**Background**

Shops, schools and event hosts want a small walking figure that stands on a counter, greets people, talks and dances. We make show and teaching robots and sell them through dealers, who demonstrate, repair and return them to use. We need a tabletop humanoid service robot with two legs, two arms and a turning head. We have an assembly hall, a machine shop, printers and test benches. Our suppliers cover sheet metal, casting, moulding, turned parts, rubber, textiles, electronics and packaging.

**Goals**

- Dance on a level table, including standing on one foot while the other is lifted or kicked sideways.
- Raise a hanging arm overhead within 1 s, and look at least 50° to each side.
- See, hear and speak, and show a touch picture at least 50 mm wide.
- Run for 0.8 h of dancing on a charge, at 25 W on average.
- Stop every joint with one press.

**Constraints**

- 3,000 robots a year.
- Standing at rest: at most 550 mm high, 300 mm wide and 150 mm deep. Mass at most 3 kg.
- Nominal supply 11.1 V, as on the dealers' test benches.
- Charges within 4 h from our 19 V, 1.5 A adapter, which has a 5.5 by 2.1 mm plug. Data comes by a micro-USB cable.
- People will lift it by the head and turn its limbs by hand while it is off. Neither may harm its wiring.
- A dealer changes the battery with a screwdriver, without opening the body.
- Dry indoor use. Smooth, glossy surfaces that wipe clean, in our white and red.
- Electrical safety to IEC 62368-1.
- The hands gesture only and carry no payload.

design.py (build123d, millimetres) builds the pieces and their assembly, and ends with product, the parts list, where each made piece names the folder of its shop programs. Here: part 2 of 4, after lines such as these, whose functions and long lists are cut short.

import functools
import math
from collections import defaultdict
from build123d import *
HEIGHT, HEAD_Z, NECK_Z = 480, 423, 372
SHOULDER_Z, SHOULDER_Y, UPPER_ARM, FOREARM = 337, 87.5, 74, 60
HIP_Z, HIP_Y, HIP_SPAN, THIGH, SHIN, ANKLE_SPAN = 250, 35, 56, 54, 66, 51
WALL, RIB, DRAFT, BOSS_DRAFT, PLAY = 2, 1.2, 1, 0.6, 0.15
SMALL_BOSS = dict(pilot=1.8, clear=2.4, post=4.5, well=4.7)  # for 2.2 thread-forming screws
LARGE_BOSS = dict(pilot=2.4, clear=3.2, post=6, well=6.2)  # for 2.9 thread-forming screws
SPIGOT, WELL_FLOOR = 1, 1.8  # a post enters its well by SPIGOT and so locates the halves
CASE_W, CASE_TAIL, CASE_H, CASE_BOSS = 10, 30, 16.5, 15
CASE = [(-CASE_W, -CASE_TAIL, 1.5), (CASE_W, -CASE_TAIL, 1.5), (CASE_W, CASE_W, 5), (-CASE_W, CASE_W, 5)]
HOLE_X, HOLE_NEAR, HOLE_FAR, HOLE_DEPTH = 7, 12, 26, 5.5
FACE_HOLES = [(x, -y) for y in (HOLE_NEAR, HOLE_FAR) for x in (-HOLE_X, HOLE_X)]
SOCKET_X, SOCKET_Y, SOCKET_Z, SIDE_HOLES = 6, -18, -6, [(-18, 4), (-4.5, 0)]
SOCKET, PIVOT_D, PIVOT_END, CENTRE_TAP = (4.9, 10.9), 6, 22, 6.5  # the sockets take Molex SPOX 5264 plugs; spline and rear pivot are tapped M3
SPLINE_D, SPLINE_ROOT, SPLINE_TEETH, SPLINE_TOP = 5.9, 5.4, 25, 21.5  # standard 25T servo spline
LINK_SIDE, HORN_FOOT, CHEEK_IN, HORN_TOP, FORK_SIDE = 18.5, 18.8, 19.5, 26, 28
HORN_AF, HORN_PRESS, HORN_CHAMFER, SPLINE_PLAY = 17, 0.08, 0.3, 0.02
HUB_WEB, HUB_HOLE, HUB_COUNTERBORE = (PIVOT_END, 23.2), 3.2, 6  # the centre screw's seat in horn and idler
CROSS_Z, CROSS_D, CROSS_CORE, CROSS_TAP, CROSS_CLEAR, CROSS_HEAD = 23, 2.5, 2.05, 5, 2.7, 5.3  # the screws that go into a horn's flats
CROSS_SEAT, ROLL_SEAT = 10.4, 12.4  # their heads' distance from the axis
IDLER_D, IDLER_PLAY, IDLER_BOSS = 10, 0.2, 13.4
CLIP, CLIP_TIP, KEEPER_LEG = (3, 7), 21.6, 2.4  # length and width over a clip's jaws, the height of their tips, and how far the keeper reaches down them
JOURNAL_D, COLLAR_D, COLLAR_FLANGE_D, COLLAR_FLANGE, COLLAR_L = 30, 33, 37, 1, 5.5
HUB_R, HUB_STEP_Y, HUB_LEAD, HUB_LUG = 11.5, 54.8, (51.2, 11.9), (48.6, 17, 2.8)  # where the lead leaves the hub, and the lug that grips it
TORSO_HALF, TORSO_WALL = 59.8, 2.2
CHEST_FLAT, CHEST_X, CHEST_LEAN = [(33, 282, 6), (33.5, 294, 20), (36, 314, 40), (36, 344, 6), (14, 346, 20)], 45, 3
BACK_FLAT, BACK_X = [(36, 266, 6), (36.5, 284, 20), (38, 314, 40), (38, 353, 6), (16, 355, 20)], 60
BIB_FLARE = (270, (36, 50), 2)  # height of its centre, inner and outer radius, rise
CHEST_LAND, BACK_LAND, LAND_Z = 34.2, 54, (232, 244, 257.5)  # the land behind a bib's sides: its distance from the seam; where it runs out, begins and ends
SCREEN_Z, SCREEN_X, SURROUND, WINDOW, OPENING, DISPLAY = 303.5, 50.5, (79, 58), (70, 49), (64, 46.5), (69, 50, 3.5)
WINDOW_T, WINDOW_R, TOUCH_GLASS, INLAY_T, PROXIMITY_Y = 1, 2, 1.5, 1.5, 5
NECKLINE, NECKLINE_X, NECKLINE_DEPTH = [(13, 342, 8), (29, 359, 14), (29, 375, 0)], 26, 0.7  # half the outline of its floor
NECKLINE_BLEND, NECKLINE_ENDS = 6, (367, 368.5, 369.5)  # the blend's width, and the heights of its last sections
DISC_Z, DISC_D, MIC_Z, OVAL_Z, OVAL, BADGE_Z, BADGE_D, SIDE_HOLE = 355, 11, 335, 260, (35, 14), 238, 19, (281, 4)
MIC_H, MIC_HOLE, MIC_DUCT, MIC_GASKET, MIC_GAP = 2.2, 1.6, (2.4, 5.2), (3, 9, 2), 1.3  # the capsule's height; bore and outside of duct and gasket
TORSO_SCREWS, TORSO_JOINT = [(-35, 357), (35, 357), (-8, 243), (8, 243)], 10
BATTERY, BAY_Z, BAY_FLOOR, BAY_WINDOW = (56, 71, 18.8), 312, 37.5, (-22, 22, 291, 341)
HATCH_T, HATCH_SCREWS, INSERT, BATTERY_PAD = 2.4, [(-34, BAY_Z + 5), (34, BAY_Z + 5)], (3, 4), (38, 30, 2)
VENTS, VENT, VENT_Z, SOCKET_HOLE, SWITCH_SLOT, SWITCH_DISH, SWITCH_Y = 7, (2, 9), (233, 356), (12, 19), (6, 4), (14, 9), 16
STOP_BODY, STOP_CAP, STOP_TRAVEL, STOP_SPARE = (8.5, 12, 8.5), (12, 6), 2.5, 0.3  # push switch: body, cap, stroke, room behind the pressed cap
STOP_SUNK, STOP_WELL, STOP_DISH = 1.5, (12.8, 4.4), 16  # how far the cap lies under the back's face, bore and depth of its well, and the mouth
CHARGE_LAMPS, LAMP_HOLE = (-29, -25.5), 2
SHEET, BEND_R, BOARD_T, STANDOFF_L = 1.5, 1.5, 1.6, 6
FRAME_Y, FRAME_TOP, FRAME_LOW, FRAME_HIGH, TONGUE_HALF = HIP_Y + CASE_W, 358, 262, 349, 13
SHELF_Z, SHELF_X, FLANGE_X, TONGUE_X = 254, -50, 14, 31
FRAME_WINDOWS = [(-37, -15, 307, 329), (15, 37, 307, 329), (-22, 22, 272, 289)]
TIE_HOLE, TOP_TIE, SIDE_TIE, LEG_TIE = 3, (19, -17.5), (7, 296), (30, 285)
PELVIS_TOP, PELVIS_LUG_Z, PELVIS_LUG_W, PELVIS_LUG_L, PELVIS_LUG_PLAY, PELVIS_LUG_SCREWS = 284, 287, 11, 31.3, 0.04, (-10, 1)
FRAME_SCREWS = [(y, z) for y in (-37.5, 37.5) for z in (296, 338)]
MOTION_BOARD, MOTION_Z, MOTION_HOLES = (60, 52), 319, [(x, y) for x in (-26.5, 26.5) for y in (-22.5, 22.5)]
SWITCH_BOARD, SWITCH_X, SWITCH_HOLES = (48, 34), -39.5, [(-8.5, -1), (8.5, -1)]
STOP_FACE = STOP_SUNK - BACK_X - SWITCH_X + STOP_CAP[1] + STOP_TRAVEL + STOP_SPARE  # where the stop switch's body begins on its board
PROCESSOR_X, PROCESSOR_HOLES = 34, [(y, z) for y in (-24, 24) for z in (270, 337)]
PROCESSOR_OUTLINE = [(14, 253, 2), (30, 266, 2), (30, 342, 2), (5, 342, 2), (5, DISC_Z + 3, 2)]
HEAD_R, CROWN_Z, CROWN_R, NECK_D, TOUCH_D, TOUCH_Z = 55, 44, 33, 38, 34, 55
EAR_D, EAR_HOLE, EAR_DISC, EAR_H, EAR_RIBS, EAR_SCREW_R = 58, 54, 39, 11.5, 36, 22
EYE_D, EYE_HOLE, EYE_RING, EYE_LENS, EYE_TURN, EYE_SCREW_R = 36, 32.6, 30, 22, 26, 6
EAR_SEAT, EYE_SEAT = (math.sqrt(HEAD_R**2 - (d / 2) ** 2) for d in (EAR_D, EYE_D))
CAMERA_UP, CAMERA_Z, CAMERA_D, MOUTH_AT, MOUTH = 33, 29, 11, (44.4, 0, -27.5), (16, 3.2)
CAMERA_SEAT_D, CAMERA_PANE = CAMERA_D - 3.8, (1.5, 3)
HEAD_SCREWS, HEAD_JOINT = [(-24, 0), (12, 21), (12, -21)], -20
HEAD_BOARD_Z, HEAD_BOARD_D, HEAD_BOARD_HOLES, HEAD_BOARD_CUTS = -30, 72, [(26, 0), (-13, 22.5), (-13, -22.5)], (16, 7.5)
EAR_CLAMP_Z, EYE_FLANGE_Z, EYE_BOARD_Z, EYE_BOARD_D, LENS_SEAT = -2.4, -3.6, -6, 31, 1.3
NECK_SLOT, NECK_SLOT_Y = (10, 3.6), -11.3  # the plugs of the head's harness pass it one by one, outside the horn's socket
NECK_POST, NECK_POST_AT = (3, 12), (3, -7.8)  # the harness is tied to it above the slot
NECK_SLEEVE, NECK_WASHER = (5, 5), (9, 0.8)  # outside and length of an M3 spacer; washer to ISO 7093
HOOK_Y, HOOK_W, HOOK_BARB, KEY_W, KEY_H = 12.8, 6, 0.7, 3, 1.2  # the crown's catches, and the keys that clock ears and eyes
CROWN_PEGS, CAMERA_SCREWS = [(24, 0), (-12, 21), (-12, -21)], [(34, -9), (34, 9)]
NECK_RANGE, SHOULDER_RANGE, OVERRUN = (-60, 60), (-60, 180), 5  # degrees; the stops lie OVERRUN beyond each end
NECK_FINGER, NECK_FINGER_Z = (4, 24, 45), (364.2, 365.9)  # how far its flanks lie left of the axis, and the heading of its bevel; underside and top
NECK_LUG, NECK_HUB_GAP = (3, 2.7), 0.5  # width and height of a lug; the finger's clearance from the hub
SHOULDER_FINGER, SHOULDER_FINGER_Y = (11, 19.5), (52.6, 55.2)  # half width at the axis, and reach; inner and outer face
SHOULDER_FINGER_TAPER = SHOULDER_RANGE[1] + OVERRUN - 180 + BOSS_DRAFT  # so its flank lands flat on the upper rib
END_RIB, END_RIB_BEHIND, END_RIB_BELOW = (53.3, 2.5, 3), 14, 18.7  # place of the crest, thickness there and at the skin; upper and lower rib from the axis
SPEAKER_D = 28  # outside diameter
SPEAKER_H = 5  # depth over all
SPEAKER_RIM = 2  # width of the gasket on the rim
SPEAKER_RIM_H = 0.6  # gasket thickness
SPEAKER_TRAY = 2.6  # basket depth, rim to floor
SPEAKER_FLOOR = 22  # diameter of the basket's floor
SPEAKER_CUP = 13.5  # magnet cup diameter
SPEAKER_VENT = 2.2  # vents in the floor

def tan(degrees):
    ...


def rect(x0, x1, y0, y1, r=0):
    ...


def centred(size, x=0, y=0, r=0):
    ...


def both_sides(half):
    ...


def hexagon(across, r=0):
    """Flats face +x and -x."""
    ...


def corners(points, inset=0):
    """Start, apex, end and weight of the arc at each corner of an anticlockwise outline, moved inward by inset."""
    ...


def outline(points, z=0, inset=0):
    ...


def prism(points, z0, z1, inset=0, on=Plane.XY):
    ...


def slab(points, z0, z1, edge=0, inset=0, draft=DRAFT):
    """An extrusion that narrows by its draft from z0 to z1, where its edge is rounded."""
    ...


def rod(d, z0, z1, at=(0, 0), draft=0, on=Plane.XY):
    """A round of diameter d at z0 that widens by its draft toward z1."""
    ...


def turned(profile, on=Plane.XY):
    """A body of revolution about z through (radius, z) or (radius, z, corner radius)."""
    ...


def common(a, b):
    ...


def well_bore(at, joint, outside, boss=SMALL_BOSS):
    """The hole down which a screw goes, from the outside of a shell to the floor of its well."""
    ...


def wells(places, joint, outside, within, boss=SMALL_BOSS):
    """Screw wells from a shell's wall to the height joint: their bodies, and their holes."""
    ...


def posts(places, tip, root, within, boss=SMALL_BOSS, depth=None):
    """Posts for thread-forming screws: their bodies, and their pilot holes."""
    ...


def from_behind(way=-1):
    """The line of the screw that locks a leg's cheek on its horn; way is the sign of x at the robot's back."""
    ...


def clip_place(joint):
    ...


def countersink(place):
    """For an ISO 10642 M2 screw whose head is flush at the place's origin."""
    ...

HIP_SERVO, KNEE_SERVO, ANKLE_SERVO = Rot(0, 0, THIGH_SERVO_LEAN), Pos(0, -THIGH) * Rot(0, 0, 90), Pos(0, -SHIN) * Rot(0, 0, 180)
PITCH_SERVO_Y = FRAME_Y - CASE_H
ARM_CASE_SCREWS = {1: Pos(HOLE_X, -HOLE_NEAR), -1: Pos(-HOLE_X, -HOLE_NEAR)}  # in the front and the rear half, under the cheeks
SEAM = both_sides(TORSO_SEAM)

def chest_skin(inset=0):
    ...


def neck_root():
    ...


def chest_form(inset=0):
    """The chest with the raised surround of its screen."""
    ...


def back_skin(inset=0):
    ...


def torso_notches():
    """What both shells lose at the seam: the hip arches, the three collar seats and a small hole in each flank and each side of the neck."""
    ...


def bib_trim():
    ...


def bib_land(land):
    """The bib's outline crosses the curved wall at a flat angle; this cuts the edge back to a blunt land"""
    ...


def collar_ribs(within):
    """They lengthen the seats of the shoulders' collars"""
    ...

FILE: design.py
def end_ribs():
    """Each shoulder's finger meets the top of the upper rib when the arm is raised, and the slanting end of the lower when it is swung back"""
    (crest, thin, thick), half = END_RIB, SHOULDER_FINGER[0]
    section = [(crest, -thin, 0.3), (TORSO_HALF, -thick, 0), (TORSO_HALF, 0, 0), (crest, 0, 0.3)]
    upper, lower = (Pos(0, SHOULDER_Z - below) * slab(section, 0, BACK_X, draft=-BOSS_DRAFT) for below in (half, END_RIB_BELOW))
    flank = Plane(Pos(0, SHOULDER_Z) * Rot(90 + SHOULDER_RANGE[0] - OVERRUN + SHOULDER_FINGER_TAPER, 0, 0)).offset(half)
    ribs = [common(rib, back_skin(1.4)) for rib in (upper.split(Plane.XY.offset(END_RIB_BEHIND)), lower.split(flank))]
    return ribs + [rib.mirror(Plane.YZ) for rib in ribs]


def neck_finger():
    """It reaches back under the collar, above the head's harness, and lies between the two lugs of the neck"""
    near, far, bevel = NECK_FINGER
    plate = slab(rect(near, far, *NECK_FINGER_Z, 0.3), 0, CHEST_X, draft=-BOSS_DRAFT).split(Plane(Rot(0, bevel - 90, 0)))
    return common(plate - rod(2 * (HUB_R + NECK_HUB_GAP), -NECK_Z, -FRAME_TOP, on=Plane.XZ), chest_skin(1.4))


def on_chest(y, z):
    """The point of the chest's skin there, and its normal."""
    return max(chest_skin().find_intersection_points(Axis((y, z, 0), (0, 0, 1))), key=lambda hit: hit[0].Z)


def bib_flare():
    """Along its lower edge the bib turns outward in a low blend."""
    z, radii, high = BIB_FLARE
    sections = []
    for angle in map(math.radians, range(-72, 73, 12)):
        (root, rise), (rim, out) = (on_chest(r * math.sin(angle), z - r * math.cos(angle)) for r in radii)
        sections.append(Wire.make_polygon([root - rise * 0.3, rim + out * high, rim - out]))
    return Solid.make_loft(sections)


def neckline():
    """The shallow scoop under the neck, and the blend by which it runs out into the chest."""
    floor, edge, sections = both_sides(NECKLINE), [], []
    for start, apex, end, weight in (corners(floor, 1)[k] for k in (-2, -1, 0, 1)):
        edge += [*((last + start) / 2 for last in edge[-1:]), start, ((start + end) / 2 + apex * weight) / (1 + weight), end]
    left, right = ([Vector(p.X, z) for z in NECKLINE_ENDS] for p in (edge[0], edge[-1]))
    rim = [on_chest(p.X, p.Y) for p in left[::-1] + edge + right]
    for (before, _), (here, rise), (after, _) in zip(rim[:1] + rim, rim, rim[1:] + rim[-1:]):
        outward = (after - before).cross(rise).normalized()
        sections.append(Wire.make_polygon([here - rise * (NECKLINE_DEPTH + 0.25), here + outward * NECKLINE_BLEND + rise * 0.1, here + rise * 2]))
    return prism(floor, 0, 60) + Solid.make_loft(sections) - prism(SEAM, -1, NECKLINE_X, -10) - chest_skin(NECKLINE_DEPTH)


def microphone_duct():
    """It leads from the pinhole to the gasket on the capsule, and shuts out the noise of the gears: its body, and its bore"""
    tip, (bore, outside), at = PROCESSOR_X + MIC_H + MIC_GAP, MIC_DUCT, (0, MIC_Z)
    return (common(rod(outside, tip, SCREEN_X, at, BOSS_DRAFT), chest_skin(1.4)),
            rod(bore, tip, CHEST_X - 1, at, -BOSS_DRAFT) + rod(MIC_HOLE, tip, SCREEN_X, at))


@functools.cache
def inlay_seat(z):
    """The floor of a shallow recess, square to the chest at that height."""
    point, normal = on_chest(0, z)
    return Plane(point - normal * 1.05, x_dir=(1, 0, 0), z_dir=normal)


def inlay_recess(z, wide, high):
    seat = inlay_seat(z)
    rim = Edge.make_circle(wide / 2 + 0.3, seat) if wide == high else Edge.make_ellipse(wide / 2 + PLAY, high / 2 + 0.3, seat)
    return Solid.extrude(Face(Wire([rim])), Vector(0, 0, 8))


def make_chest():
    shell_posts, shell_pilots = posts(TORSO_SCREWS, TORSO_JOINT - SPIGOT, SCREEN_X, chest_skin(1.4), LARGE_BOSS, 26)
    board_posts, board_pilots = posts(PROCESSOR_HOLES, PROCESSOR_X, SCREEN_X, chest_skin(1.4), depth=6)
    recesses = [inlay_recess(DISC_Z, DISC_D, DISC_D), inlay_recess(OVAL_Z, *OVAL), inlay_recess(BADGE_Z, BADGE_D, BADGE_D),
                prism(centred(WINDOW, 0, SCREEN_Z, WINDOW_R), SCREEN_X - WINDOW_T, 60, -PLAY)]
    openings = [prism(centred(OPENING, 0, SCREEN_Z, 1), 40, 60), rod(5, 30, 60, (0, DISC_Z)), *(rod(5, 30, 60, (y, OVAL_Z)) for y in (-PROXIMITY_Y, PROXIMITY_Y))]
    duct, duct_bore = microphone_duct()
    with BuildPart() as chest:
        add(chest_form())
        add(neckline(), mode=Mode.SUBTRACT)
        add([neck_root(), bib_flare(), Pos(0, 0, -8) * inlay_recess(DISC_Z, DISC_D - 0.6, DISC_D - 0.6)])  # and a flat pad for the disc
        add([*recesses, chest_form(TORSO_WALL)], mode=Mode.SUBTRACT)
        add(collar_ribs(chest_skin(1.4)))
        add(common(slab(centred((RIB + 0.2, 9), 0, OVAL_Z), CHEST_X, PROCESSOR_X + 0.4), chest_skin(1.6)))  # shades the infrared receiver from its lamp
        add(prism(SEAM, -1, 1.7, 1.05), mode=Mode.SUBTRACT)  # rebate for the back's lip
        add([*torso_notches(), bib_trim(), bib_land(CHEST_LAND), *openings], mode=Mode.SUBTRACT)
        add([*shell_posts, *board_posts, duct, neck_finger()])
        add([*shell_pilots, *board_pilots, duct_bore], mode=Mode.SUBTRACT)
    return chest.part


def make_microphone_gasket():
    """Closed-cell foam, squeezed by a third between the chest's duct and the capsule"""
    bore, outside, thick = MIC_GASKET
    with BuildPart() as gasket:
        with BuildSketch():
            Circle(outside / 2)
            Circle(bore / 2, mode=Mode.SUBTRACT)
        extrude(amount=thick)
    return gasket.part


def make_chest_disc():
    """A rimmed lens over the status lamp."""
    with BuildPart() as disc:
        add(turned([(0, 0), (DISC_D / 2, 0), (DISC_D / 2, 1.7, 0.5), (DISC_D / 2 - 1.3, 1.7, 0.4), (DISC_D / 2 - 1.8, 1.1), (1.6, 1.9, 5), (0, 1.9)]))
    return disc.part


def make_oval_window():
    with BuildPart() as window:
        with BuildSketch():
            Ellipse(OVAL[0] / 2, OVAL[1] / 2)
        extrude(amount=INLAY_T)
    return window.part


def make_badge():
    with BuildPart() as badge:
        with BuildSketch():
            Circle(BADGE_D / 2)
        extrude(amount=INLAY_T)
    return badge.part


def make_screen_window():
    """The cover of the display's touch glass. Clear adhesive, left undrawn, fills the gap between them"""
    with BuildPart() as window:
        with BuildSketch():
            RectangleRounded(*WINDOW, WINDOW_R)
        extrude(amount=WINDOW_T)
    return window.part


BAY = centred(BATTERY, 0, BAY_Z, 0.5)
HATCH_SIDE, HATCH_EAR = BATTERY[0] / 2 + 2, HATCH_SCREWS[1]
HATCH = both_sides([(HATCH_SIDE, BAY[0][1] - 2, 3), (HATCH_SIDE, HATCH_EAR[1] - 4.5, 1), (HATCH_EAR[0] + 4, HATCH_EAR[1] - 4.5, 4),
                    (HATCH_EAR[0] + 4, HATCH_EAR[1] + 4.5, 4), (HATCH_SIDE, HATCH_EAR[1] + 4.5, 1), (HATCH_SIDE, BAY[2][1] + 2, 3)])
SWITCH_Z = SHELF_Z - SHEET + STANDOFF_L
SWITCH_TOP = SWITCH_Z + BOARD_T
STOP_AT, SLIDER_AT = (SWITCH_Y, SWITCH_TOP + STOP_BODY[2] / 2), (-SWITCH_Y, SWITCH_TOP + 2.3)


def battery_bay(grow=0):
    return slab(BAY, BACK_X + 1, BAY_FLOOR - grow, inset=-0.7 - grow) + slab(HATCH, BACK_X + 1, BACK_X - HATCH_T - grow, inset=-0.25 - grow)


@functools.cache
def back_room(wall=TORSO_WALL):
    return back_skin(wall) - battery_bay(wall - 0.2)


def switch_wells():
    """Stop button and power switch lie under the back's face, so that the shell takes a fall: the wells' bodies, and their hollows"""
    (bore, deep), floor = STOP_WELL, BACK_X - WALL
    funnel = [(0, BACK_X - deep - 1), (bore / 2 + 0.4, BACK_X - deep - 1), (bore / 2 + 0.4, BACK_X - deep), (bore / 2, BACK_X - deep + 0.4),
              (bore / 2 + 0.05, BACK_X - STOP_SUNK), (STOP_DISH / 2 + 1, BACK_X + 1), (0, BACK_X + 1)]
    return ([rod(bore + 2 * 1.6, BACK_X - deep, BACK_X - 1, STOP_AT, 8), slab(centred(SWITCH_DISH, *SLIDER_AT, 3), floor + 0.5, floor - 1.1, inset=-1.4)],
            [Pos(*STOP_AT) * turned(funnel), prism(centred(SWITCH_DISH, *SLIDER_AT, 3), floor, 70), prism(centred(SWITCH_SLOT, *SLIDER_AT, 1), 50, 70)])


def make_back():
    """Its hump holds the battery."""
    shell_wells, shell_holes = wells(TORSO_SCREWS, -TORSO_JOINT, BACK_X, back_skin(1.4) + prism(SEAM, -20, 0.5, 3), LARGE_BOSS)
    frame_wells = [common(rod(LARGE_BOSS["well"] + 2 * RIB, CASE_H + SHEET, BACK_X, at, BOSS_DRAFT), back_skin(1.4)) for at in FRAME_SCREWS]
    frame_holes = [hole for at in FRAME_SCREWS for hole in (well_bore(at, CASE_H + SHEET, BACK_X + 1, LARGE_BOSS), rod(3.6, 0, 25, at))]
    hatch_posts = [slab(centred((7.4, 6.4), x - math.copysign(0.5, x), y, 2), BACK_X - HATCH_T - 1, BACK_X - HATCH_T - 6.5) for x, y in HATCH_SCREWS]
    vents = [prism(centred(VENT, (k - VENTS // 2) * 4.5, z, 0.9), 35, 70) for k in range(VENTS) for z in VENT_Z]
    sockets = [prism(centred(SOCKET_HOLE, 0, SWITCH_TOP + 2.2, 1), 56.5, 70), *(rod(LAMP_HOLE, 56.5, 70, (x, SWITCH_TOP + 0.5)) for x in CHARGE_LAMPS)]
    switch_bodies, switch_hollows = switch_wells()
    with BuildPart() as back:
        add([back_skin(), neck_root()])
        add(back_room(), mode=Mode.SUBTRACT)
        add([prism(SEAM, -1.5, 0, 1.15) - prism(SEAM, -2, 1, TORSO_WALL - 0.05), *collar_ribs(back_skin(1.4)), *end_ribs(), *switch_bodies])
        add([*torso_notches(), bib_trim(), bib_land(BACK_LAND), *vents, *sockets, *switch_hollows], mode=Mode.SUBTRACT)
        add(shell_wells + frame_wells + hatch_posts)
        add([battery_bay(), *shell_holes, *frame_holes, prism(rect(*BAY_WINDOW, 2), BAY_FLOOR - 3, BAY_FLOOR + 1)], mode=Mode.SUBTRACT)
        add(hatch_pilots(), mode=Mode.SUBTRACT)
    return back.part


def hatch_pilots():
    return [rod(INSERT[0], BACK_X - HATCH_T + 0.5, BACK_X - HATCH_T - INSERT[1] - 1, at, -BOSS_DRAFT) for at in HATCH_SCREWS]


def make_battery_hatch():
    with BuildPart() as hatch:
        add(slab(HATCH, 0, HATCH_T, 0.4, draft=2 * DRAFT))
        add([countersink(Pos(*at, HATCH_T)) for at in HATCH_SCREWS], mode=Mode.SUBTRACT)
    return hatch.part


def make_battery_pad():
    with BuildPart() as pad:
        with BuildSketch():
            RectangleRounded(*BATTERY_PAD[:2], 3)
        extrude(amount=BATTERY_PAD[2])
    return pad.part


def make_collar_half():
    """Half a flanged plain bearing for the neck or a shoulder, its flange's outer face on z = 0"""
    bore, seat = JOURNAL_D / 2 + PLAY, COLLAR_D / 2 - 0.06
    with BuildPart() as collar:
        with BuildSketch(Plane.XZ):
            Polygon((bore + 0.06, 0), (COLLAR_FLANGE_D / 2, 0), (COLLAR_FLANGE_D / 2, COLLAR_FLANGE), (seat, COLLAR_FLANGE), (seat - 0.05, COLLAR_L),
                    (bore, COLLAR_L), align=None)
        revolve(axis=Axis.Z, revolution_arc=180)
    return collar.part


# ---------------------------------------------------------------- frame, in the robot's own axes

PITCH_SERVOS = {way: Plane((0, way * PITCH_SERVO_Y, SHOULDER_Z), x_dir=(-way, 0, 0), z_dir=(0, way, 0)).location for way in (1, -1)}
NECK_SERVO = Pos(0, 0, FRAME_TOP - CASE_H) * Rot(0, 0, 90)
BACK_PLATE_HOLES = [*((y, z, 4.2) for y, z in FRAME_SCREWS), *((y, MOTION_Z + z, 4.2) for y, z in MOTION_HOLES),
                    *((way * (HIP_Y - HOLE_X), HIP_Z + HOLE_FAR, 2.4) for way in (1, -1)),
                    *((y, z + way * TIE_HOLE, TIE_HOLE) for y, z in (LEG_TIE, (-LEG_TIE[0], LEG_TIE[1])) for way in (1, -1))]
CORNER_HOLES = [(way * (HIP_Y + HOLE_X), HIP_Z + HOLE_FAR, 2.4) for way in (1, -1)]  # beside the bends, so drilled after bending
FLANGE_HOLES = [(0, SHOULDER_Z, CASE_BOSS + 0.3), *((x, SHOULDER_Z + z, 2.4) for x, z in FACE_HOLES), (SIDE_HOLES[0][1], HIP_Z - SIDE_HOLES[0][0], 2.4),
                *((SIDE_TIE[0] + way * TIE_HOLE, SIDE_TIE[1], TIE_HOLE) for way in (1, -1)), *((x, PELVIS_LUG_Z, 3.4) for x in PELVIS_LUG_SCREWS)]
TONGUE_HOLES = [(0, 0, CASE_BOSS + 0.3), *((-y, x, 2.4) for x, y in FACE_HOLES), *((TOP_TIE[0] + way * TIE_HOLE, TOP_TIE[1], TIE_HOLE) for way in (1, -1))]
TIE_EAR = [(TOP_TIE[0] + x, y, r) for x, y, r in both_sides([(-7, -TONGUE_HALF, 1), (-7, TOP_TIE[1] - 4, 3)])]  # on the neck tongue, for the head's harness
SHELF_HOLES = [(SWITCH_X + y, x, 4.2) for x, y in SWITCH_HOLES]
RELIEF = 2
BACK_PLATE = [(TONGUE_HALF, SHELF_Z + BEND_R, 0), (TONGUE_HALF, FRAME_LOW, RELIEF), (FRAME_Y - BEND_R, FRAME_LOW, 0), (FRAME_Y - BEND_R, FRAME_HIGH, 0),
              (TONGUE_HALF, FRAME_HIGH, RELIEF), (TONGUE_HALF, FRAME_TOP - BEND_R, 0)]


def flange(root, wide, reach):
    """A square bend and its flange: root's x runs along the bend, its y on along the sheet, and its z to the inside of the bend."""
    on_edge = Plane.YZ.offset(-wide / 2)
    ring = rod(2 * (BEND_R + SHEET), 0, wide, (0, BEND_R), on=on_edge) - rod(2 * BEND_R, 0, wide, (0, BEND_R), on=on_edge)
    leg = prism(both_sides([(wide / 2, BEND_R, 0), (wide / 2, reach, 3)]), -BEND_R - SHEET, -BEND_R, on=Plane.XZ)
    return root.location * (common(ring, prism(rect(-wide, wide, 0, 10), -10, BEND_R)) + leg)


def make_torso_frame():
    with BuildPart() as frame:
        add(prism(both_sides(BACK_PLATE), -CASE_H - SHEET, -CASE_H, on=Plane.YZ))
        for way in (1, -1):
            add(flange(Plane((-CASE_H, way * (FRAME_Y - BEND_R), (FRAME_LOW + FRAME_HIGH) / 2), x_dir=(0, 0, -way), z_dir=(1, 0, 0)), FRAME_HIGH - FRAME_LOW,
                       CASE_H + FLANGE_X))
        add(flange(Plane((-CASE_H, 0, FRAME_TOP - BEND_R), x_dir=(0, 1, 0), z_dir=(1, 0, 0)), 2 * TONGUE_HALF, CASE_H + TONGUE_X))
        add(prism([(0, -TONGUE_HALF, 0), *TIE_EAR, (TONGUE_X - 3, -TONGUE_HALF, 0), (TOP_TIE[0], 0, 0)], FRAME_TOP, FRAME_TOP + SHEET))
        add(flange(Plane((-CASE_H - SHEET, 0, SHELF_Z + BEND_R), x_dir=(0, 1, 0), z_dir=(-1, 0, 0)), 2 * TONGUE_HALF, -SHELF_X - CASE_H - SHEET))
        add([prism(rect(*window, 4), -20, -15, on=Plane.YZ) for window in FRAME_WINDOWS], mode=Mode.SUBTRACT)
        add([rod(d, -20, -15, (y, z), on=Plane.YZ) for y, z, d in BACK_PLATE_HOLES + CORNER_HOLES], mode=Mode.SUBTRACT)
        add([rod(d, -50, 50, (x, z), on=Plane.XZ) for x, z, d in FLANGE_HOLES], mode=Mode.SUBTRACT)
        add([rod(d, z - 2, z + 2, (x, y)) for holes, z in ((TONGUE_HOLES, FRAME_TOP), (SHELF_HOLES, SHELF_Z)) for x, y, d in holes], mode=Mode.SUBTRACT)
    return frame.part


PELVIS_HOLES = [(way * HIP_Y + x, HIP_Z + HOLE_FAR, 2.4) for way in (1, -1) for x in (-HOLE_X, HOLE_X)]
PELVIS_LUG_HOLES = [(x, PELVIS_LUG_Z, 4.2) for x in PELVIS_LUG_SCREWS]
PELVIS_BEND = FRAME_Y - PELVIS_LUG_PLAY - SHEET - BEND_R


def pelvis_outline(reach, r=0):
    """The lugs reach out so far, each with a relief under it."""
    low, high, root = PELVIS_LUG_Z - PELVIS_LUG_W / 2, PELVIS_LUG_Z + PELVIS_LUG_W / 2, PELVIS_BEND - RELIEF
    return both_sides([(FRAME_Y + SHEET, FRAME_LOW, 3), (FRAME_Y + SHEET, low - RELIEF, 1), (root, low - RELIEF, 0.9), (root, low, 0.9), (reach, low, r), (reach, high, r),
                       (HIP_Y - 3, high, 3), (HIP_Y - CASE_W, PELVIS_TOP, 3)])


def make_pelvis_plate():
    """Its lugs are bolted inside the frame's flanges. Each hip roll servo so lies in a closed box, with two screws before, two behind and one beside it."""
    with BuildPart() as plate:
        add(prism(pelvis_outline(PELVIS_BEND), CASE_H, CASE_H + SHEET, on=Plane.YZ))
        for way in (1, -1):
            add(flange(Plane((CASE_H, way * PELVIS_BEND, PELVIS_LUG_Z), x_dir=(0, 0, way), z_dir=(-1, 0, 0)), PELVIS_LUG_W, PELVIS_LUG_L))
        add([rod(d, 15, 20, (y, z), on=Plane.YZ) for y, z, d in PELVIS_HOLES], mode=Mode.SUBTRACT)
        add([rod(d, -50, 50, (x, z), on=Plane.XZ) for x, z, d in PELVIS_LUG_HOLES], mode=Mode.SUBTRACT)
    return plate.part


# ---------------------------------------------------------------- head, about its centre

EARS = [Plane((0, way * EAR_SEAT, 0), x_dir=(-way, 0, 0), z_dir=(0, way, 0)) for way in (1, -1)]
EYES = [Plane(Rot(0, 0, way * EYE_TURN) * Plane.YZ.offset(EYE_SEAT).location) for way in (1, -1)]
CAMERA_SEAT, MOUTH_SEAT = Plane(Rot(0, -CAMERA_UP, 0) * Plane.YZ.offset(HEAD_R - 3).location), Plane(Pos(MOUTH_AT) * Plane.YZ.location)
NECK_FOOT = NECK_Z + COLLAR_FLANGE + 0.5 - HEAD_Z
NECK_HORN = FRAME_TOP - CASE_H - HEAD_Z  # the neck servo's middle
NECK_FLOOR = HUB_WEB[1] + NECK_SLEEVE[1]  # from there to the top of the sleeve, which is level with the neck's floor

def on_ball(degrees, radius):
    return radius * math.cos(math.radians(degrees)), 0, radius * math.sin(math.radians(degrees))


@functools.cache
def head_form(inset=0):
    """A ball, flatter under the chin, that ends in the deck under the crown."""
    r, deck, floor = HEAD_R - inset, CROWN_Z - inset, NECK_Z + 4 - HEAD_Z + inset
    side = Edge.make_three_point_arc(on_ball(-35, r), on_ball(0, r), (math.sqrt(r**2 - deck**2), 0, deck))
    chin = Edge.make_tangent_arc(side @ 0, -(side % 0), (12, 0, floor))
    rest = Wire.make_polygon([chin @ 1, (0, 0, floor), (0, 0, deck), side @ 1], close=False)
    return Solid.revolve(Face(Wire([side, chin, *rest.edges()])), 360, Axis.Z).rotate(Axis.Z, 180)


def key(hole):
    return rect(-KEY_W / 2, KEY_W / 2, -hole / 2 - KEY_H, 0.6 - hole / 2)


def head_openings():
    """The holes for ears and eyes, half in each shell, with a keyway at the bottom."""
    return [rod(hole, -8, 12, on=plane) + prism(key(hole), -8, 12, -0.1, plane) for planes, hole in ((EARS, EAR_HOLE), (EYES, EYE_HOLE)) for plane in planes]


def head_seats():
    return [rod(d + 2, -0.02, 12, on=plane) for planes, d in ((EARS, EAR_D), (EYES, EYE_D)) for plane in planes]


def neck_bore():
    floor = NECK_HORN + NECK_FLOOR
    return turned([(0, floor), (JOURNAL_D / 2 - WALL, floor), (JOURNAL_D / 2 - WALL + 0.2, NECK_FOOT + WALL),
                   (NECK_D / 2 - WALL, NECK_FOOT + WALL), (NECK_D / 2 - WALL + 0.3, -38), (0, -38)])


def neck_slot():
    return slab(centred(NECK_SLOT, 0, NECK_SLOT_Y, 1), NECK_HORN + HORN_TOP - 1, NECK_FOOT + WALL + 1, draft=-BOSS_DRAFT)


def neck_lugs(top):
    """Under the journal: one meets the flank of the chest's finger when the head is turned left, the other its bevel"""
    (near, _, bevel), (wide, high), (right, left) = NECK_FINGER, NECK_LUG, NECK_RANGE
    within = rod(JOURNAL_D - 0.3, top + 0.5, top - high - 1, draft=-DRAFT)
    return [common(Rot(0, 0, turn) * slab(rect(HUB_R - 1.1, JOURNAL_D, y, y + wide), top + 0.5, top - high, draft=BOSS_DRAFT), within)
            for turn, y in ((-left - OVERRUN, near - wide), (bevel - right + OVERRUN, 0))]


def mouth_hole(reach=6):
    return MOUTH_SEAT.location * slab(centred(MOUTH, r=1.5), -1.5, reach, inset=-0.03, draft=-BOSS_DRAFT)


def camera_hole(reach=6):
    """A conical seat, wide enough for a slide that draws forward."""
    return rod(CAMERA_SEAT_D, 0, reach, draft=CAMERA_UP + 2, on=CAMERA_SEAT)


def make_face_shell():
    """The lower half of the head, with the neck, its journal and the seat of the horn."""
    foot, step, floor = NECK_HORN + HORN_FOOT + 0.2, NECK_HORN + HORN_TOP - 1, NECK_HORN + NECK_FLOOR
    neck = [(0, foot), (11.3, foot), (11.5, step), (JOURNAL_D / 2 - 0.08, step), (JOURNAL_D / 2, NECK_FOOT), (NECK_D / 2 - 0.3, NECK_FOOT),
            (NECK_D / 2, NECK_FOOT + 4, 3), (NECK_D / 2 + 7, NECK_FOOT + 9), (0, NECK_FOOT + 9)]
    shell_posts, shell_pilots = posts(HEAD_SCREWS, HEAD_JOINT + SPIGOT, -HEAD_R, head_form(1), LARGE_BOSS, 21)
    board_posts, board_pilots = posts(HEAD_BOARD_HOLES, HEAD_BOARD_Z, -HEAD_R, head_form(1), depth=10)
    with BuildPart() as face:
        add([common(head_form(), rod(200, -80, 0)), turned(neck)])
        add([head_form(WALL), neck_bore()], mode=Mode.SUBTRACT)
        add(turned([(HEAD_R - 1.97, 0), (HEAD_R - 1.03, 0), (HEAD_R - 1.05, 1.3), (HEAD_R - 1.97, 1.3)]).rotate(Axis.Z, 180))  # lip
        add([*head_openings(), *head_seats(), mouth_hole()], mode=Mode.SUBTRACT)
        add([Rot(0, 0, 90) * slab(hexagon(HORN_AF - HORN_PRESS), NECK_HORN + HORN_TOP, foot - 1, draft=-BOSS_DRAFT), rod(NECK_SLEEVE[0] + 2 * PLAY, foot, -40)],
            mode=Mode.SUBTRACT)
        add([neck_slot(), slab(centred((JOURNAL_D, NECK_SLOT[1]), 0, NECK_SLOT_Y), step, foot - 1, draft=-BOSS_DRAFT)], mode=Mode.SUBTRACT)  # and a flat under it
        add([*shell_posts, *board_posts, rod(NECK_POST[0], floor + NECK_POST[1], floor - 1, NECK_POST_AT, BOSS_DRAFT), *neck_lugs(step)])
        add(shell_pilots + board_pilots, mode=Mode.SUBTRACT)
    return face.part


def make_skull():
    shell_wells, shell_holes = wells(HEAD_SCREWS, HEAD_JOINT, CROWN_Z - 1, None, LARGE_BOSS)
    camera_posts, camera_pilots = posts(CAMERA_SCREWS, CAMERA_Z - 3.5, HEAD_R, head_form(1), depth=13)
    with BuildPart() as skull:
        add(common(head_form(), rod(200, 0, 80)))
        add([head_form(WALL), rod(2 * HEAD_R - 1.9, -1, 1.5).rotate(Axis.Z, 180)], mode=Mode.SUBTRACT)
        add([*head_openings(), *head_seats(), camera_hole()], mode=Mode.SUBTRACT)
        add([*shell_wells, *camera_posts, *(rod(6, CROWN_Z - 3, CROWN_Z - 1, at) for at in CROWN_PEGS)])
        add([*shell_holes, *camera_pilots, rod(10, 30, 50), *(rod(3, 38, 50, at) for at in CROWN_PEGS)], mode=Mode.SUBTRACT)
        with PolarLocations(0, 2):
            add(prism(rect(-HOOK_W / 2 - 0.4, HOOK_W / 2 + 0.4, HOOK_Y - 2.4, HOOK_Y + 0.1), 38, 50), mode=Mode.SUBTRACT)
    return skull.part


def crown_room():
    return turned([(0, CROWN_Z), (CROWN_R - 2.6, CROWN_Z), (23.3, TOUCH_Z - 2.6, 14), (TOUCH_D / 2, TOUCH_Z - 1.6), (0, TOUCH_Z - 1.6)])


def hook_window():
    """The way of the steel that forms a barb's ledge. With the touch disc off, a blade frees the hook through it"""
    half = HOOK_W / 2 + 0.5
    return slab(rect(-half, half, HOOK_Y, HOOK_Y + 2.8), CROWN_Z - WALL - PLAY, TOUCH_Z + 0.5, draft=-BOSS_DRAFT)


def make_crown():
    """Covers the skull's screws. Three pegs locate it, and two hooks catch under the deck"""
    under = CROWN_Z - WALL
    side = [(HOOK_Y - RIB, under - 2.4, 0), (HOOK_Y - 0.25, under - 2.4, 0), (HOOK_Y + HOOK_BARB, under - 0.75, 0), (HOOK_Y + HOOK_BARB + 0.2, TOUCH_Z - 1, 0),
            (HOOK_Y - RIB - 0.15, TOUCH_Z - 1, 0)]
    peg = turned([(0, CROWN_Z - 3.4), (1.1, CROWN_Z - 3.4), (1.37, CROWN_Z - 2.9), (1.4, CROWN_Z), (1.8, CROWN_Z), (1.95, TOUCH_Z), (0, TOUCH_Z)])
    under_roof = Pos(0, 0, 1) * crown_room().rotate(Axis.Z, 60) + rod(56, CROWN_Z - 5, CROWN_Z + 1)
    with BuildPart() as crown:
        add(turned([(0, CROWN_Z), (CROWN_R - 0.3, CROWN_Z), (CROWN_R - 0.3, CROWN_Z + 0.6), (24.5, TOUCH_Z - 0.8, 20), (TOUCH_D / 2 + 0.1, TOUCH_Z + 1.1),
                    (TOUCH_D / 2 + 0.1, TOUCH_Z), (0, TOUCH_Z)]))
        add(crown_room(), mode=Mode.SUBTRACT)
        add([common(Pos(*at) * peg, under_roof) for at in CROWN_PEGS])
        with PolarLocations(0, 2):
            add(common(prism(side, -9, 9, on=Plane.YZ), slab(centred((HOOK_W, 60)), TOUCH_Z, under - 4, draft=BOSS_DRAFT)))
            add(hook_window(), mode=Mode.SUBTRACT)
    return crown.part


def make_touch_disc():
    top = HEIGHT - HEAD_Z - TOUCH_Z
    with BuildPart() as disc:
        add(turned([(0, 0), (TOUCH_D / 2, 0), (TOUCH_D / 2, 1.2), (8, top, 150), (0, top)]))
    return disc.part


def make_camera_window():
    """A pane with flat, parallel faces, which leaves the camera's focus alone."""
    back, front = CAMERA_PANE
    small, rim = (CAMERA_SEAT_D / 2 - 0.06 + z * tan(CAMERA_UP + 2) for z in (back, (back + front) / 2))
    with BuildPart() as window:
        add(turned([(0, back), (small, back), (rim, (back + front) / 2), (rim, front), (0, front)]))
    return window.part


def make_mouth_lens():
    with BuildPart() as lens:
        add(slab(centred(MOUTH, r=1.5), 0, 6, draft=BOSS_DRAFT))
        add(Pos(0, -MOUTH_AT[2], -MOUTH_AT[0]) * Rot(90, 0, 0) * Solid.make_sphere(HEAD_R + 0.1), mode=Mode.INTERSECT)
    return lens.part


def ear_room():
    return turned([(0, -3), (25.5, -3), (25.4, 2.8), (23.4, 6), (22.6, 6), (22.5, 4.8), (17.7, 4.8), (17.5, EAR_H - 1.8), (0, EAR_H - 1.8)])


def make_ear():
    """A ribbed cone with a plain disc; the sound leaves through slots in the groove between them."""
    rim, disc = EAR_D / 2, EAR_DISC / 2
    form = turned([(0, -2), (EAR_HOLE / 2 - PLAY, -2), (EAR_HOLE / 2 - PLAY, 0), (rim, 0), (rim, 0.9), (rim - 4.5, 8, 1.5), (disc + 1.7, 8), (disc + 1.6, 6.4),
                   (disc, 6.4), (disc - 0.2, EAR_H, 1.5), (0, EAR_H)])
    bosses, pilots = posts([(-EAR_SCREW_R, 0), (EAR_SCREW_R, 0)], EAR_CLAMP_Z, 6.2, None, depth=7)
    with BuildPart() as ear:
        add([form, prism(key(EAR_HOLE), -2, 0)])
        add(ear_room(), mode=Mode.SUBTRACT)
        with PolarLocations(0, EAR_RIBS, 5):
            add(rod(1.6, 0, 9, on=Plane((rim + 0.5, 0, 1), z_dir=(-4.1, 0, 6.5))), mode=Mode.SUBTRACT)
        with PolarLocations(0, 4, 9):
            add(Solid.revolve(Plane.XZ.location * Face(outline(rect(disc + 0.1, disc + 1.5, 4, 7))), 72, Axis.Z), mode=Mode.SUBTRACT)
        add(rod(1.6, 2, 10, (0, 0.5 - disc - 4)), mode=Mode.SUBTRACT)
        with PolarLocations(0, 4, 45):  # ribs that centre the speaker and back its rim
            add(slab(rect(11.8, 16.3, -0.8, 0.8), EAR_H - 1, EAR_CLAMP_Z + 0.1) - rod(SPEAKER_D + 0.2, -5, EAR_CLAMP_Z + 1.1))
        add(bosses)
        add(pilots, mode=Mode.SUBTRACT)
    return ear.part


def make_speaker_clamp():
    """Holds the speaker in the ear, and its rim traps the ear in the head"""
    with BuildPart() as clamp:
        with BuildSketch():
            Circle(EAR_D / 2)
            Circle(SPEAKER_D / 2 - 2, mode=Mode.SUBTRACT)
            with GridLocations(2 * EAR_SCREW_R, 0, 2, 1):
                Circle(SMALL_BOSS["clear"] / 2, mode=Mode.SUBTRACT)
        extrude(amount=BOARD_T)
    return clamp.part


def make_eye_bezel():
    with BuildPart() as bezel:
        add(turned([(EYE_RING / 2 + 0.05, 0), (EYE_D / 2, 0), (EYE_D / 2, 1.45, 1), (EYE_RING / 2 + 0.03, 2.5)]))
    return bezel.part


def eye_room():
    return rod(EYE_RING - 1, -0.3, EYE_FLANGE_Z, draft=2 * DRAFT)


def make_eye_ring():
    """The diffuser: its flange lies behind the head's wall, and it carries lens and lamp board."""
    sleeve, lens = EYE_HOLE / 2 - 0.1, EYE_LENS / 2 + 0.1
    # Polycarbonate cracks round a tighter pilot
    bosses, pilots = posts([(-EYE_SCREW_R, 0), (EYE_SCREW_R, 0)], EYE_BOARD_Z, 0, None, SMALL_BOSS | {"pilot": 1.95}, 5.8)
    with BuildPart() as ring:
        add(turned([(0, EYE_FLANGE_Z), (EYE_D / 2, EYE_FLANGE_Z), (EYE_D / 2 - 0.03, -2.2), (sleeve, -2.2), (sleeve - 0.04, 0), (EYE_RING / 2, 0),
                    (EYE_RING / 2 - 0.04, 2.4), (lens + 0.03, 3), (lens, LENS_SEAT), (0, LENS_SEAT)]))
        add(eye_room(), mode=Mode.SUBTRACT)
        add([*bosses, slab(key(EYE_HOLE), -2.4, -0.2)])
        add(pilots, mode=Mode.SUBTRACT)
    return ring.part


def make_eye_lens():
    with BuildPart() as lens:
        add(turned([(0, 0), (EYE_LENS / 2, 0), (EYE_LENS / 2, 1.7), (5.5, 3, 45), (0, 3)]))
    return lens.part


# ---------------------------------------------------------------- horn and idler, in the servo's axes


def spline(play=0):
    radii = [(d + play) / 2 for d in (SPLINE_D, SPLINE_ROOT)] * SPLINE_TEETH
    return [(r * math.cos(k * math.pi / SPLINE_TEETH), r * math.sin(k * math.pi / SPLINE_TEETH), 0) for k, r in enumerate(radii)]


def centre_screw_seat():
    return [rod(HUB_HOLE, 0, FORK_SIDE), rod(HUB_COUNTERBORE, HUB_WEB[1], FORK_SIDE)]


def make_horn():
    """From hexagon bar. The spline is broached in a bore that leaves the chips room; two opposite flats are tapped M2.5."""
    with BuildPart() as horn:
        add(prism(hexagon(HORN_AF), HORN_FOOT, HORN_TOP))
        add(rod(HORN_AF - 2 * HORN_CHAMFER, HORN_TOP, HORN_FOOT, draft=60), mode=Mode.INTERSECT)
        add([rod(SPLINE_ROOT, HORN_FOOT, HUB_WEB[0]), rod(SPLINE_D + HORN_CHAMFER, HORN_FOOT, HORN_FOOT + 1, draft=-60)], mode=Mode.SUBTRACT)
        add([prism(spline(SPLINE_PLAY), HORN_FOOT, SPLINE_TOP + 0.1), *centre_screw_seat()], mode=Mode.SUBTRACT)
        for way in (1, -1):
            add(from_behind(way) * (rod(CROSS_CORE, 0, HORN_AF) + rod(CROSS_D, HORN_AF / 2 - CROSS_TAP, HORN_AF)), mode=Mode.SUBTRACT)
    return horn.part


def make_idler():
    """The journal that is screwed on a servo's rear pivot."""
    with BuildPart() as idler:
        add(rod(IDLER_D, HORN_FOOT, HORN_TOP - IDLER_PLAY, draft=-DRAFT))
        chamfer(idler.edges().group_by(Axis.Z)[-1], HORN_CHAMFER)
        add([rod(PIVOT_D + 0.04, HORN_FOOT, PIVOT_END), *centre_screw_seat()], mode=Mode.SUBTRACT)
    return idler.part


# ---------------------------------------------------------------- bare circuit boards


def switch_outline():
    """It is cut back for the stop button's well, and a tab carries the charge lamps."""
    (x, y), tab, notch = (size / 2 for size in SWITCH_BOARD), CHARGE_LAMPS[0] - 2.5, SWITCH_Y - STOP_DISH / 2 - 0.6
    return [(tab, -y, 1), (notch, -y, 1), (notch, STOP_FACE, 1), (x, STOP_FACE, 2), (x, y, 2), (-x, y, 2), (-x, 9 - y, 1), (tab, 9 - y, 2)]


BOARDS = {  # outline or diameter, holes as (x, y, diameter)
    "motion": (centred(MOTION_BOARD, r=2), [(x, y, 2.7) for x, y in MOTION_HOLES]),
    "switch": (switch_outline(), [(x, y, 2.7) for x, y in SWITCH_HOLES]),
    "processor": ([(x, z - SCREEN_Z, r) for x, z, r in both_sides(PROCESSOR_OUTLINE)], [(x, z - SCREEN_Z, 2.4) for x, z in PROCESSOR_HOLES]),
    "head": (HEAD_BOARD_D, [(0, 0, HEAD_BOARD_CUTS[0]), *((x, y, HEAD_BOARD_CUTS[1]) for x, y in HEAD_SCREWS), *((x, y, 2.4) for x, y in HEAD_BOARD_HOLES)]),
    "eye": (EYE_BOARD_D, [(-EYE_SCREW_R, 0, 2.4), (EYE_SCREW_R, 0, 2.4)]),
}


def bare_board(name):
    edge, holes = BOARDS[name]
    with BuildPart() as board:
        with BuildSketch():
            add(Face(outline(edge) if isinstance(edge, list) else Wire.make_circle(edge / 2)))
            for x, y, d in holes:
                with Locations((x, y)):
                    Circle(d / 2, mode=Mode.SUBTRACT)
        extrude(amount=BOARD_T)
    return board.part


def make_motion_board():
    return bare_board("motion")


def make_switch_board():
    return bare_board("switch")


def make_processor_board():
    return bare_board("processor")


def make_head_board():
    return bare_board("head")


def make_eye_board():
    return bare_board("eye")


# ---------------------------------------------------------------- bought parts


@functools.cache
def servo_case(pivot):
    """It has a socket sunk into each flank; the dual-shaft kind has a tapped pivot behind."""
    with BuildPart() as case:
        add(prism(CASE, -CASE_H, CASE_H))
        chamfer(case.edges().group_by(Axis.Z)[0] + case.edges().group_by(Axis.Z)[-1], 1)
        add(rod(CASE_BOSS, -LINK_SIDE if pivot else 0, LINK_SIDE))
        if pivot:
            add(rod(PIVOT_D, -PIVOT_END, 0))
            chamfer(case.edges().group_by(Axis.Z)[0], 0.3)
            add(rod(3, -PIVOT_END, CENTRE_TAP - PIVOT_END), mode=Mode.SUBTRACT)
        holes = [rod(2, way * CASE_H, way * (CASE_H - HOLE_DEPTH), at) for way in (1, -1) for at in FACE_HOLES]
        holes += [rod(2, way * CASE_W, way * (CASE_W - HOLE_DEPTH), at, on=Plane.YZ) for way in (1, -1) for at in SIDE_HOLES]
        sockets = [prism(centred(SOCKET, SOCKET_Y, SOCKET_Z), way * SOCKET_X, way * CASE_W, on=Plane.YZ) for way in (1, -1)]
        add([*holes, *sockets, rod(8.06, 10, LINK_SIDE)], mode=Mode.SUBTRACT)
    return case.part


@functools.cache
def servo_output():
    with BuildPart() as output:
        add([rod(8, 10, HORN_FOOT), prism(spline(), HORN_FOOT, SPLINE_TOP)])
        add(rod(3, SPLINE_TOP - CENTRE_TAP, SPLINE_TOP), mode=Mode.SUBTRACT)
    return output.part


def screw(d, length, head, high, point):
    """Pan head, or countersunk where high is 0, with a cross recess."""
    top = [(d / 2, 0), (head / 2, 0), (head / 2, high, 0.5 * high), (0, high)] if high else [(d / 2, (d - head) / 2), (head / 2, 0), (0, 0)]
    with BuildPart() as part:
        add(turned([(0, -length), (d / 2 - 0.5 * point, -length), (d / 2, point - length), *top]))
        add([prism(centred(size), high - 0.3 * d, high + 1) for size in ((d, 0.22 * d), (0.22 * d, d))], mode=Mode.SUBTRACT)
    return part.part


def make_standoff():
    with BuildPart() as standoff:
        add(rod(4.2, 0, STANDOFF_L))
        Hole(1.25)
    return standoff.part


def plain_ring(outside, long):
    """A spacer or a washer for an M3 screw."""
    with BuildPart() as ring:
        add(rod(outside, 0, long))
        Hole(HUB_HOLE / 2)
    return ring.part


def make_insert():
    """Drawn at its core: the knurl, 0.4 wider, melts into the boss"""
    with BuildPart() as insert:
        add(rod(INSERT[0], -INSERT[1], 0))
        Hole(1)
    return insert.part


def make_clinch_nut():
    with BuildPart() as nut:
        add([rod(4.2, -0.9, 0), rod(6.3, 0, 1.5)])
        Hole(1.5)
    return nut.part


def make_battery():
    """Three 18650 cells side by side, with their protection board across one end, in a sleeve."""
    with BuildPart() as battery:
        with BuildSketch(Plane.XZ):
            with Locations((0, BATTERY[2] / 2)):
                RectangleRounded(BATTERY[0], BATTERY[2], 9)
        extrude(amount=BATTERY[1] / 2, both=True)
    return battery.part


def make_display():
    """Its frame's face lies on z = 0, and its touch glass stands in the chest's opening; the flat cable's socket is on its back."""
    with BuildPart() as display:
        add([prism(centred(DISPLAY, r=0.5), -DISPLAY[2], 0), prism(rect(16, 22, -6, 6), -DISPLAY[2] - 2, -1)])
        add(prism(centred(OPENING, r=1), 0, TOUCH_GLASS, 0.3))
    return display.part


STOP_AXIS = Plane((0, -STOP_BODY[1] / 2, STOP_BODY[2] / 2), z_dir=(0, -1, 0))


def make_stop_switch():
    """It lies on its board, the plunger toward -y. Its six pins, soldered through the board, are left undrawn"""
    with BuildPart() as switch:
        add(prism(centred(STOP_BODY), 0, STOP_BODY[2]))
        add(prism(centred((3.4, 3.4)), -6 - STOP_TRAVEL, 0, on=STOP_AXIS), mode=Mode.SUBTRACT)
    return switch.part


def make_stop_button():
    foot, (d, long) = STOP_TRAVEL + STOP_SPARE, STOP_CAP
    with BuildPart() as button:
        add([prism(centred((3.3, 3.3)), -6, foot, on=STOP_AXIS), turned([(0, foot), (d / 2, foot), (d / 2, foot + long, 1.5), (0, foot + long)], STOP_AXIS)])
    return button.part


def make_camera():
    """About its optical axis x, with a foot for two screws."""
    with BuildPart() as camera:
        add([prism(rect(30, 38, -5, 5), -5, 5), prism(rect(30, 38, -12.5, 12.5, 2), -5, -3.5), rod(7, 38, 41, on=Plane.YZ)])
        add([rod(2.4, -6, 0, at) for at in CAMERA_SCREWS], mode=Mode.SUBTRACT)
    return camera.part


def make_touch_sensor():
    """A small board with a spring electrode that reaches the crown, and a socket underneath."""
    with BuildPart() as sensor:
        add([prism(centred((18, 16), r=1), 0, 1.2), rod(12, 1.2, TOUCH_Z - 1.6 - CROWN_Z), prism(centred((5.4, 3.4)), -4, 0)])
        add(rod(10.8, 1.2, 20), mode=Mode.SUBTRACT)
    return sensor.part


def make_speaker_basket():
    a, b, g = SPEAKER_D / 2 - SPEAKER_RIM - 0.8, SPEAKER_FLOOR / 2, -SPEAKER_RIM_H
    with BuildPart() as basket:
        with BuildSketch(Plane.XZ):  # 0.5 mm sheet, pressed to a tray with a flat rim
            with BuildLine():
                Polyline((0, -SPEAKER_TRAY), (b, -SPEAKER_TRAY), (a, g), (SPEAKER_D / 2, g), (SPEAKER_D / 2, g - 0.5), (a + 0.5, g - 0.5),
                         (b + 0.4, -SPEAKER_TRAY - 0.5), (0, -SPEAKER_TRAY - 0.5), close=True)
            make_face()
        revolve(axis=Axis.Z)
        with PolarLocations((SPEAKER_CUP + SPEAKER_FLOOR) / 4, 6):
            Cylinder(SPEAKER_VENT / 2, 100, mode=Mode.SUBTRACT)
        with Locations((0, 0, -SPEAKER_H)):
            Cylinder(SPEAKER_CUP / 2, SPEAKER_H - SPEAKER_TRAY, align=(Align.CENTER, Align.CENTER, Align.MIN))  # the magnet in its cup
        fillet(basket.edges().group_by(Axis.Z)[0], 0.5)
    return basket.part


def make_speaker_cone():
    a, g, c = SPEAKER_D / 2 - SPEAKER_RIM, -SPEAKER_RIM_H, SPEAKER_CUP * 0.36
    roll, low = 0.07 * SPEAKER_D, -SPEAKER_TRAY + 0.6
    with BuildPart() as cone:
        with BuildSketch(Plane.XZ):  # rim, roll, cone and dome: one curve drawn twice, 0.25 mm apart
            with BuildLine():
                for up in (0, 0.25):
                    Line((a - 0.02, g + up), (a - 0.8, g + up))
                    ThreePointArc((a - 0.8, g + up), (a - 0.8 - roll / 2, g + up + 0.1 * roll), (a - 0.8 - roll, g + up))
                    Line((a - 0.8 - roll, g + up), (c, low + up))
                    ThreePointArc((c, low + up), (c / 2, low + up + 0.19 * c), (0, low + up + 0.25 * c))
                Line((a - 0.02, g), (a - 0.02, g + 0.25))
                Line((0, low + 0.25 * c), (0, low + 0.25 * c + 0.25))
            make_face()
        revolve(axis=Axis.Z)
    return cone.part


def make_speaker_gasket():
    with BuildPart() as gasket:
        Cylinder(SPEAKER_D / 2, SPEAKER_RIM_H, align=(Align.CENTER, Align.CENTER, Align.MAX))
        Cylinder(SPEAKER_D / 2 - SPEAKER_RIM, SPEAKER_RIM_H, align=(Align.CENTER, Align.CENTER, Align.MAX), mode=Mode.SUBTRACT)
    return gasket.part


def make_speaker_terminals():
    wide = (SPEAKER_FLOOR - SPEAKER_CUP) / 2 - 0.6
    with BuildPart() as terminals:
        with Locations((0, -(SPEAKER_FLOOR + SPEAKER_CUP) / 4, -SPEAKER_TRAY - 0.5)):
            Box(SPEAKER_CUP * 0.38, wide, 0.6, align=(Align.CENTER, Align.CENTER, Align.MAX))
        with Locations((-SPEAKER_CUP * 0.1, -(SPEAKER_FLOOR + SPEAKER_CUP) / 4, -SPEAKER_TRAY - 1.1),
                       (SPEAKER_CUP * 0.1, -(SPEAKER_FLOOR + SPEAKER_CUP) / 4, -SPEAKER_TRAY - 1.1)):
            Cylinder(min(wide, SPEAKER_CUP * 0.2) * 0.4, 0.2, align=(Align.CENTER, Align.CENTER, Align.MAX))  # solder
    return terminals.part


# ---------------------------------------------------------------- where each copy goes, in the order of assembly

PLACES, BODIES, JOINS, JOINTS, DRIVES, STEPS = defaultdict(list), defaultdict(list), [], [], [], [[]]
NAMED = {}  # copies that the wiring refers to
FRONT = Plane.YZ.location
REAR = Plane((0, 0, 0), x_dir=(0, -1, 0), z_dir=(-1, 0, 0)).location
FLIP, HEAD = Rot(0, 180, 0), Pos(0, 0, HEAD_Z)
UP, DOWN, AHEAD, BEHIND = (0, 0, 1), (0, 0, -1), (1, 0, 0), (-1, 0, 0)
SIDES = {1: "left", -1: "right"}
SERVOS = {"Leg": (2.9, 240, 62), "Arm": (1.2, 300, 52), "Shoulder": (1.2, 300, 50), "Neck": (0.5, 180, 45)}  # stall in N m, degrees a second under load, grams


def spot(place, x=0, y=0, z=0):
    return [round(v, 3) for v in (place * Pos(x, y, z)).position]


def heading(place, x=0, y=0, z=1):
    return [round(v, 5) for v in (place * Pos(x, y, z)).position - place.position]


def copy_of(piece, place, body):
    PLACES[piece].append(place)
    BODIES[body].append(f"{piece}-{len(PLACES[piece])}")
    return BODIES[body][-1]


def step(names, way, travel=45):
    """way is where they come from, or a list of moves from their place outward."""
    STEPS[-1].append({"put": names} | ({} if way is None else {"path": way} if isinstance(way[0], (list, tuple)) else {"from": list(way), "travel": travel}))


def fit(piece, place, body, way=None, travel=45, **joins):
    name = copy_of(piece, place, body)
    step([name], way, travel)
    JOINS.extend([name, other, how] for how, other in joins.items())
    return name


def drive_screws(piece, seats, body, travel=45):
    for seat in seats:
        fit(piece, seat, body, heading(seat), travel)


def close_halves(places, joint, half, body, piece="Shell screw", travel=45):
    """half's z points out through the shell that has the wells."""
    drive_screws(piece, [half * Pos(x, y, SPIGOT + WELL_FLOOR - joint) for x, y in places], body, travel)


def begin_group():
    STEPS.append([])


def end_group(name, way, travel=45):
    steps = STEPS.pop()
    STEPS[-1].append({"group": name, "steps": steps})
    step(["@" + name], way, travel)


def fit_servo(kind, joint, place, hub, case_body, output_body, way=None):
    """hub is the servo's place, turned as its horn stands."""
    parts = [copy_of(f"{kind} servo case", place, case_body), copy_of(f"{kind} servo output", hub, output_body)]
    step(parts, way)
    stall, speed, _ = SERVOS[kind]
    DRIVES.append({"joint": joint, "by": parts, "rated": round(stall / 3, 2), "peak": stall, "speed": speed, "brake": False})
    NAMED[joint] = parts[0], place
    return parts[0]


def fit_hubs(hub, body, case_body=None):
    """Like all the machine screws but the hatch's, the centre screws are bought with a nylon locking patch"""
    horn = fit("Horn", hub, body, heading(hub))
    drive_screws("Horn screw", [hub * Pos(0, 0, HUB_WEB[1])], body)
    if case_body:
        fit("Idler", hub * FLIP, case_body, heading(hub * FLIP))
        drive_screws("Horn screw", [hub * FLIP * Pos(0, 0, HUB_WEB[1])], case_body)
    return horn


def screw_split_hub(piece, hub, seat, body):
    drive_screws(piece, [hub * from_behind(way) * Pos(0, 0, seat) for way in (1, -1)], body, 12)


def screw_cheek(hub, body):
    """It draws the horn's flat against the socket's wall, which takes up the play, and keeps the cheek from springing off."""
    drive_screws("Hub screw", [hub * from_behind(-heading(hub, 1, 0, 0)[0]) * Pos(0, 0, CROSS_SEAT)], body)


def shut_clip(cheek, place, joint, side, body):
    """side: the sign of z on the idler's side of the place."""
    seat = place * clip_place(joint) * (FLIP if side < 0 else Pos()) * Pos(0, 0, CLIP_TIP)
    NAMED[cheek, "keeper"] = fit("Lead keeper", seat, body, heading(seat * FLIP), glue=cheek)


def fit_idler_cheek(piece, place, joint, side, body, way):
    """The link will cover the clip, so the lead is shut in it while the cheek is still held off on the slack of its loop."""
    begin_group()
    NAMED[body] = fit(piece, place, body)
    shut_clip(NAMED[body], place, joint, side, body)
    end_group(f"{body} cheek", way)


def screw_arm_servo(place, body):
    drive_screws("Flush screw", [place * ARM_CASE_SCREWS[way] * turn * Pos(0, 0, LINK_SIDE) for way, turn in ((1, Pos()), (-1, FLIP))], body)


def hinge(name, on, moves, at, axis, limits, posed=0):
    JOINTS.append({"name": name, "type": "hinge", "on": on, "moves": moves, "at": spot(at), "axis": list(axis), "range": [v - posed for v in limits]})


def leg_places(way):
    """Hip pitch, knee and ankle pitch; the ankle bracket is the hip's kind, upside down."""
    hip = Pos(0, way * HIP_Y, HIP_Z - HIP_SPAN) * Plane.XZ.location
    return hip, hip * Pos(0, -THIGH), hip * Pos(0, -THIGH) * ANKLE_SERVO
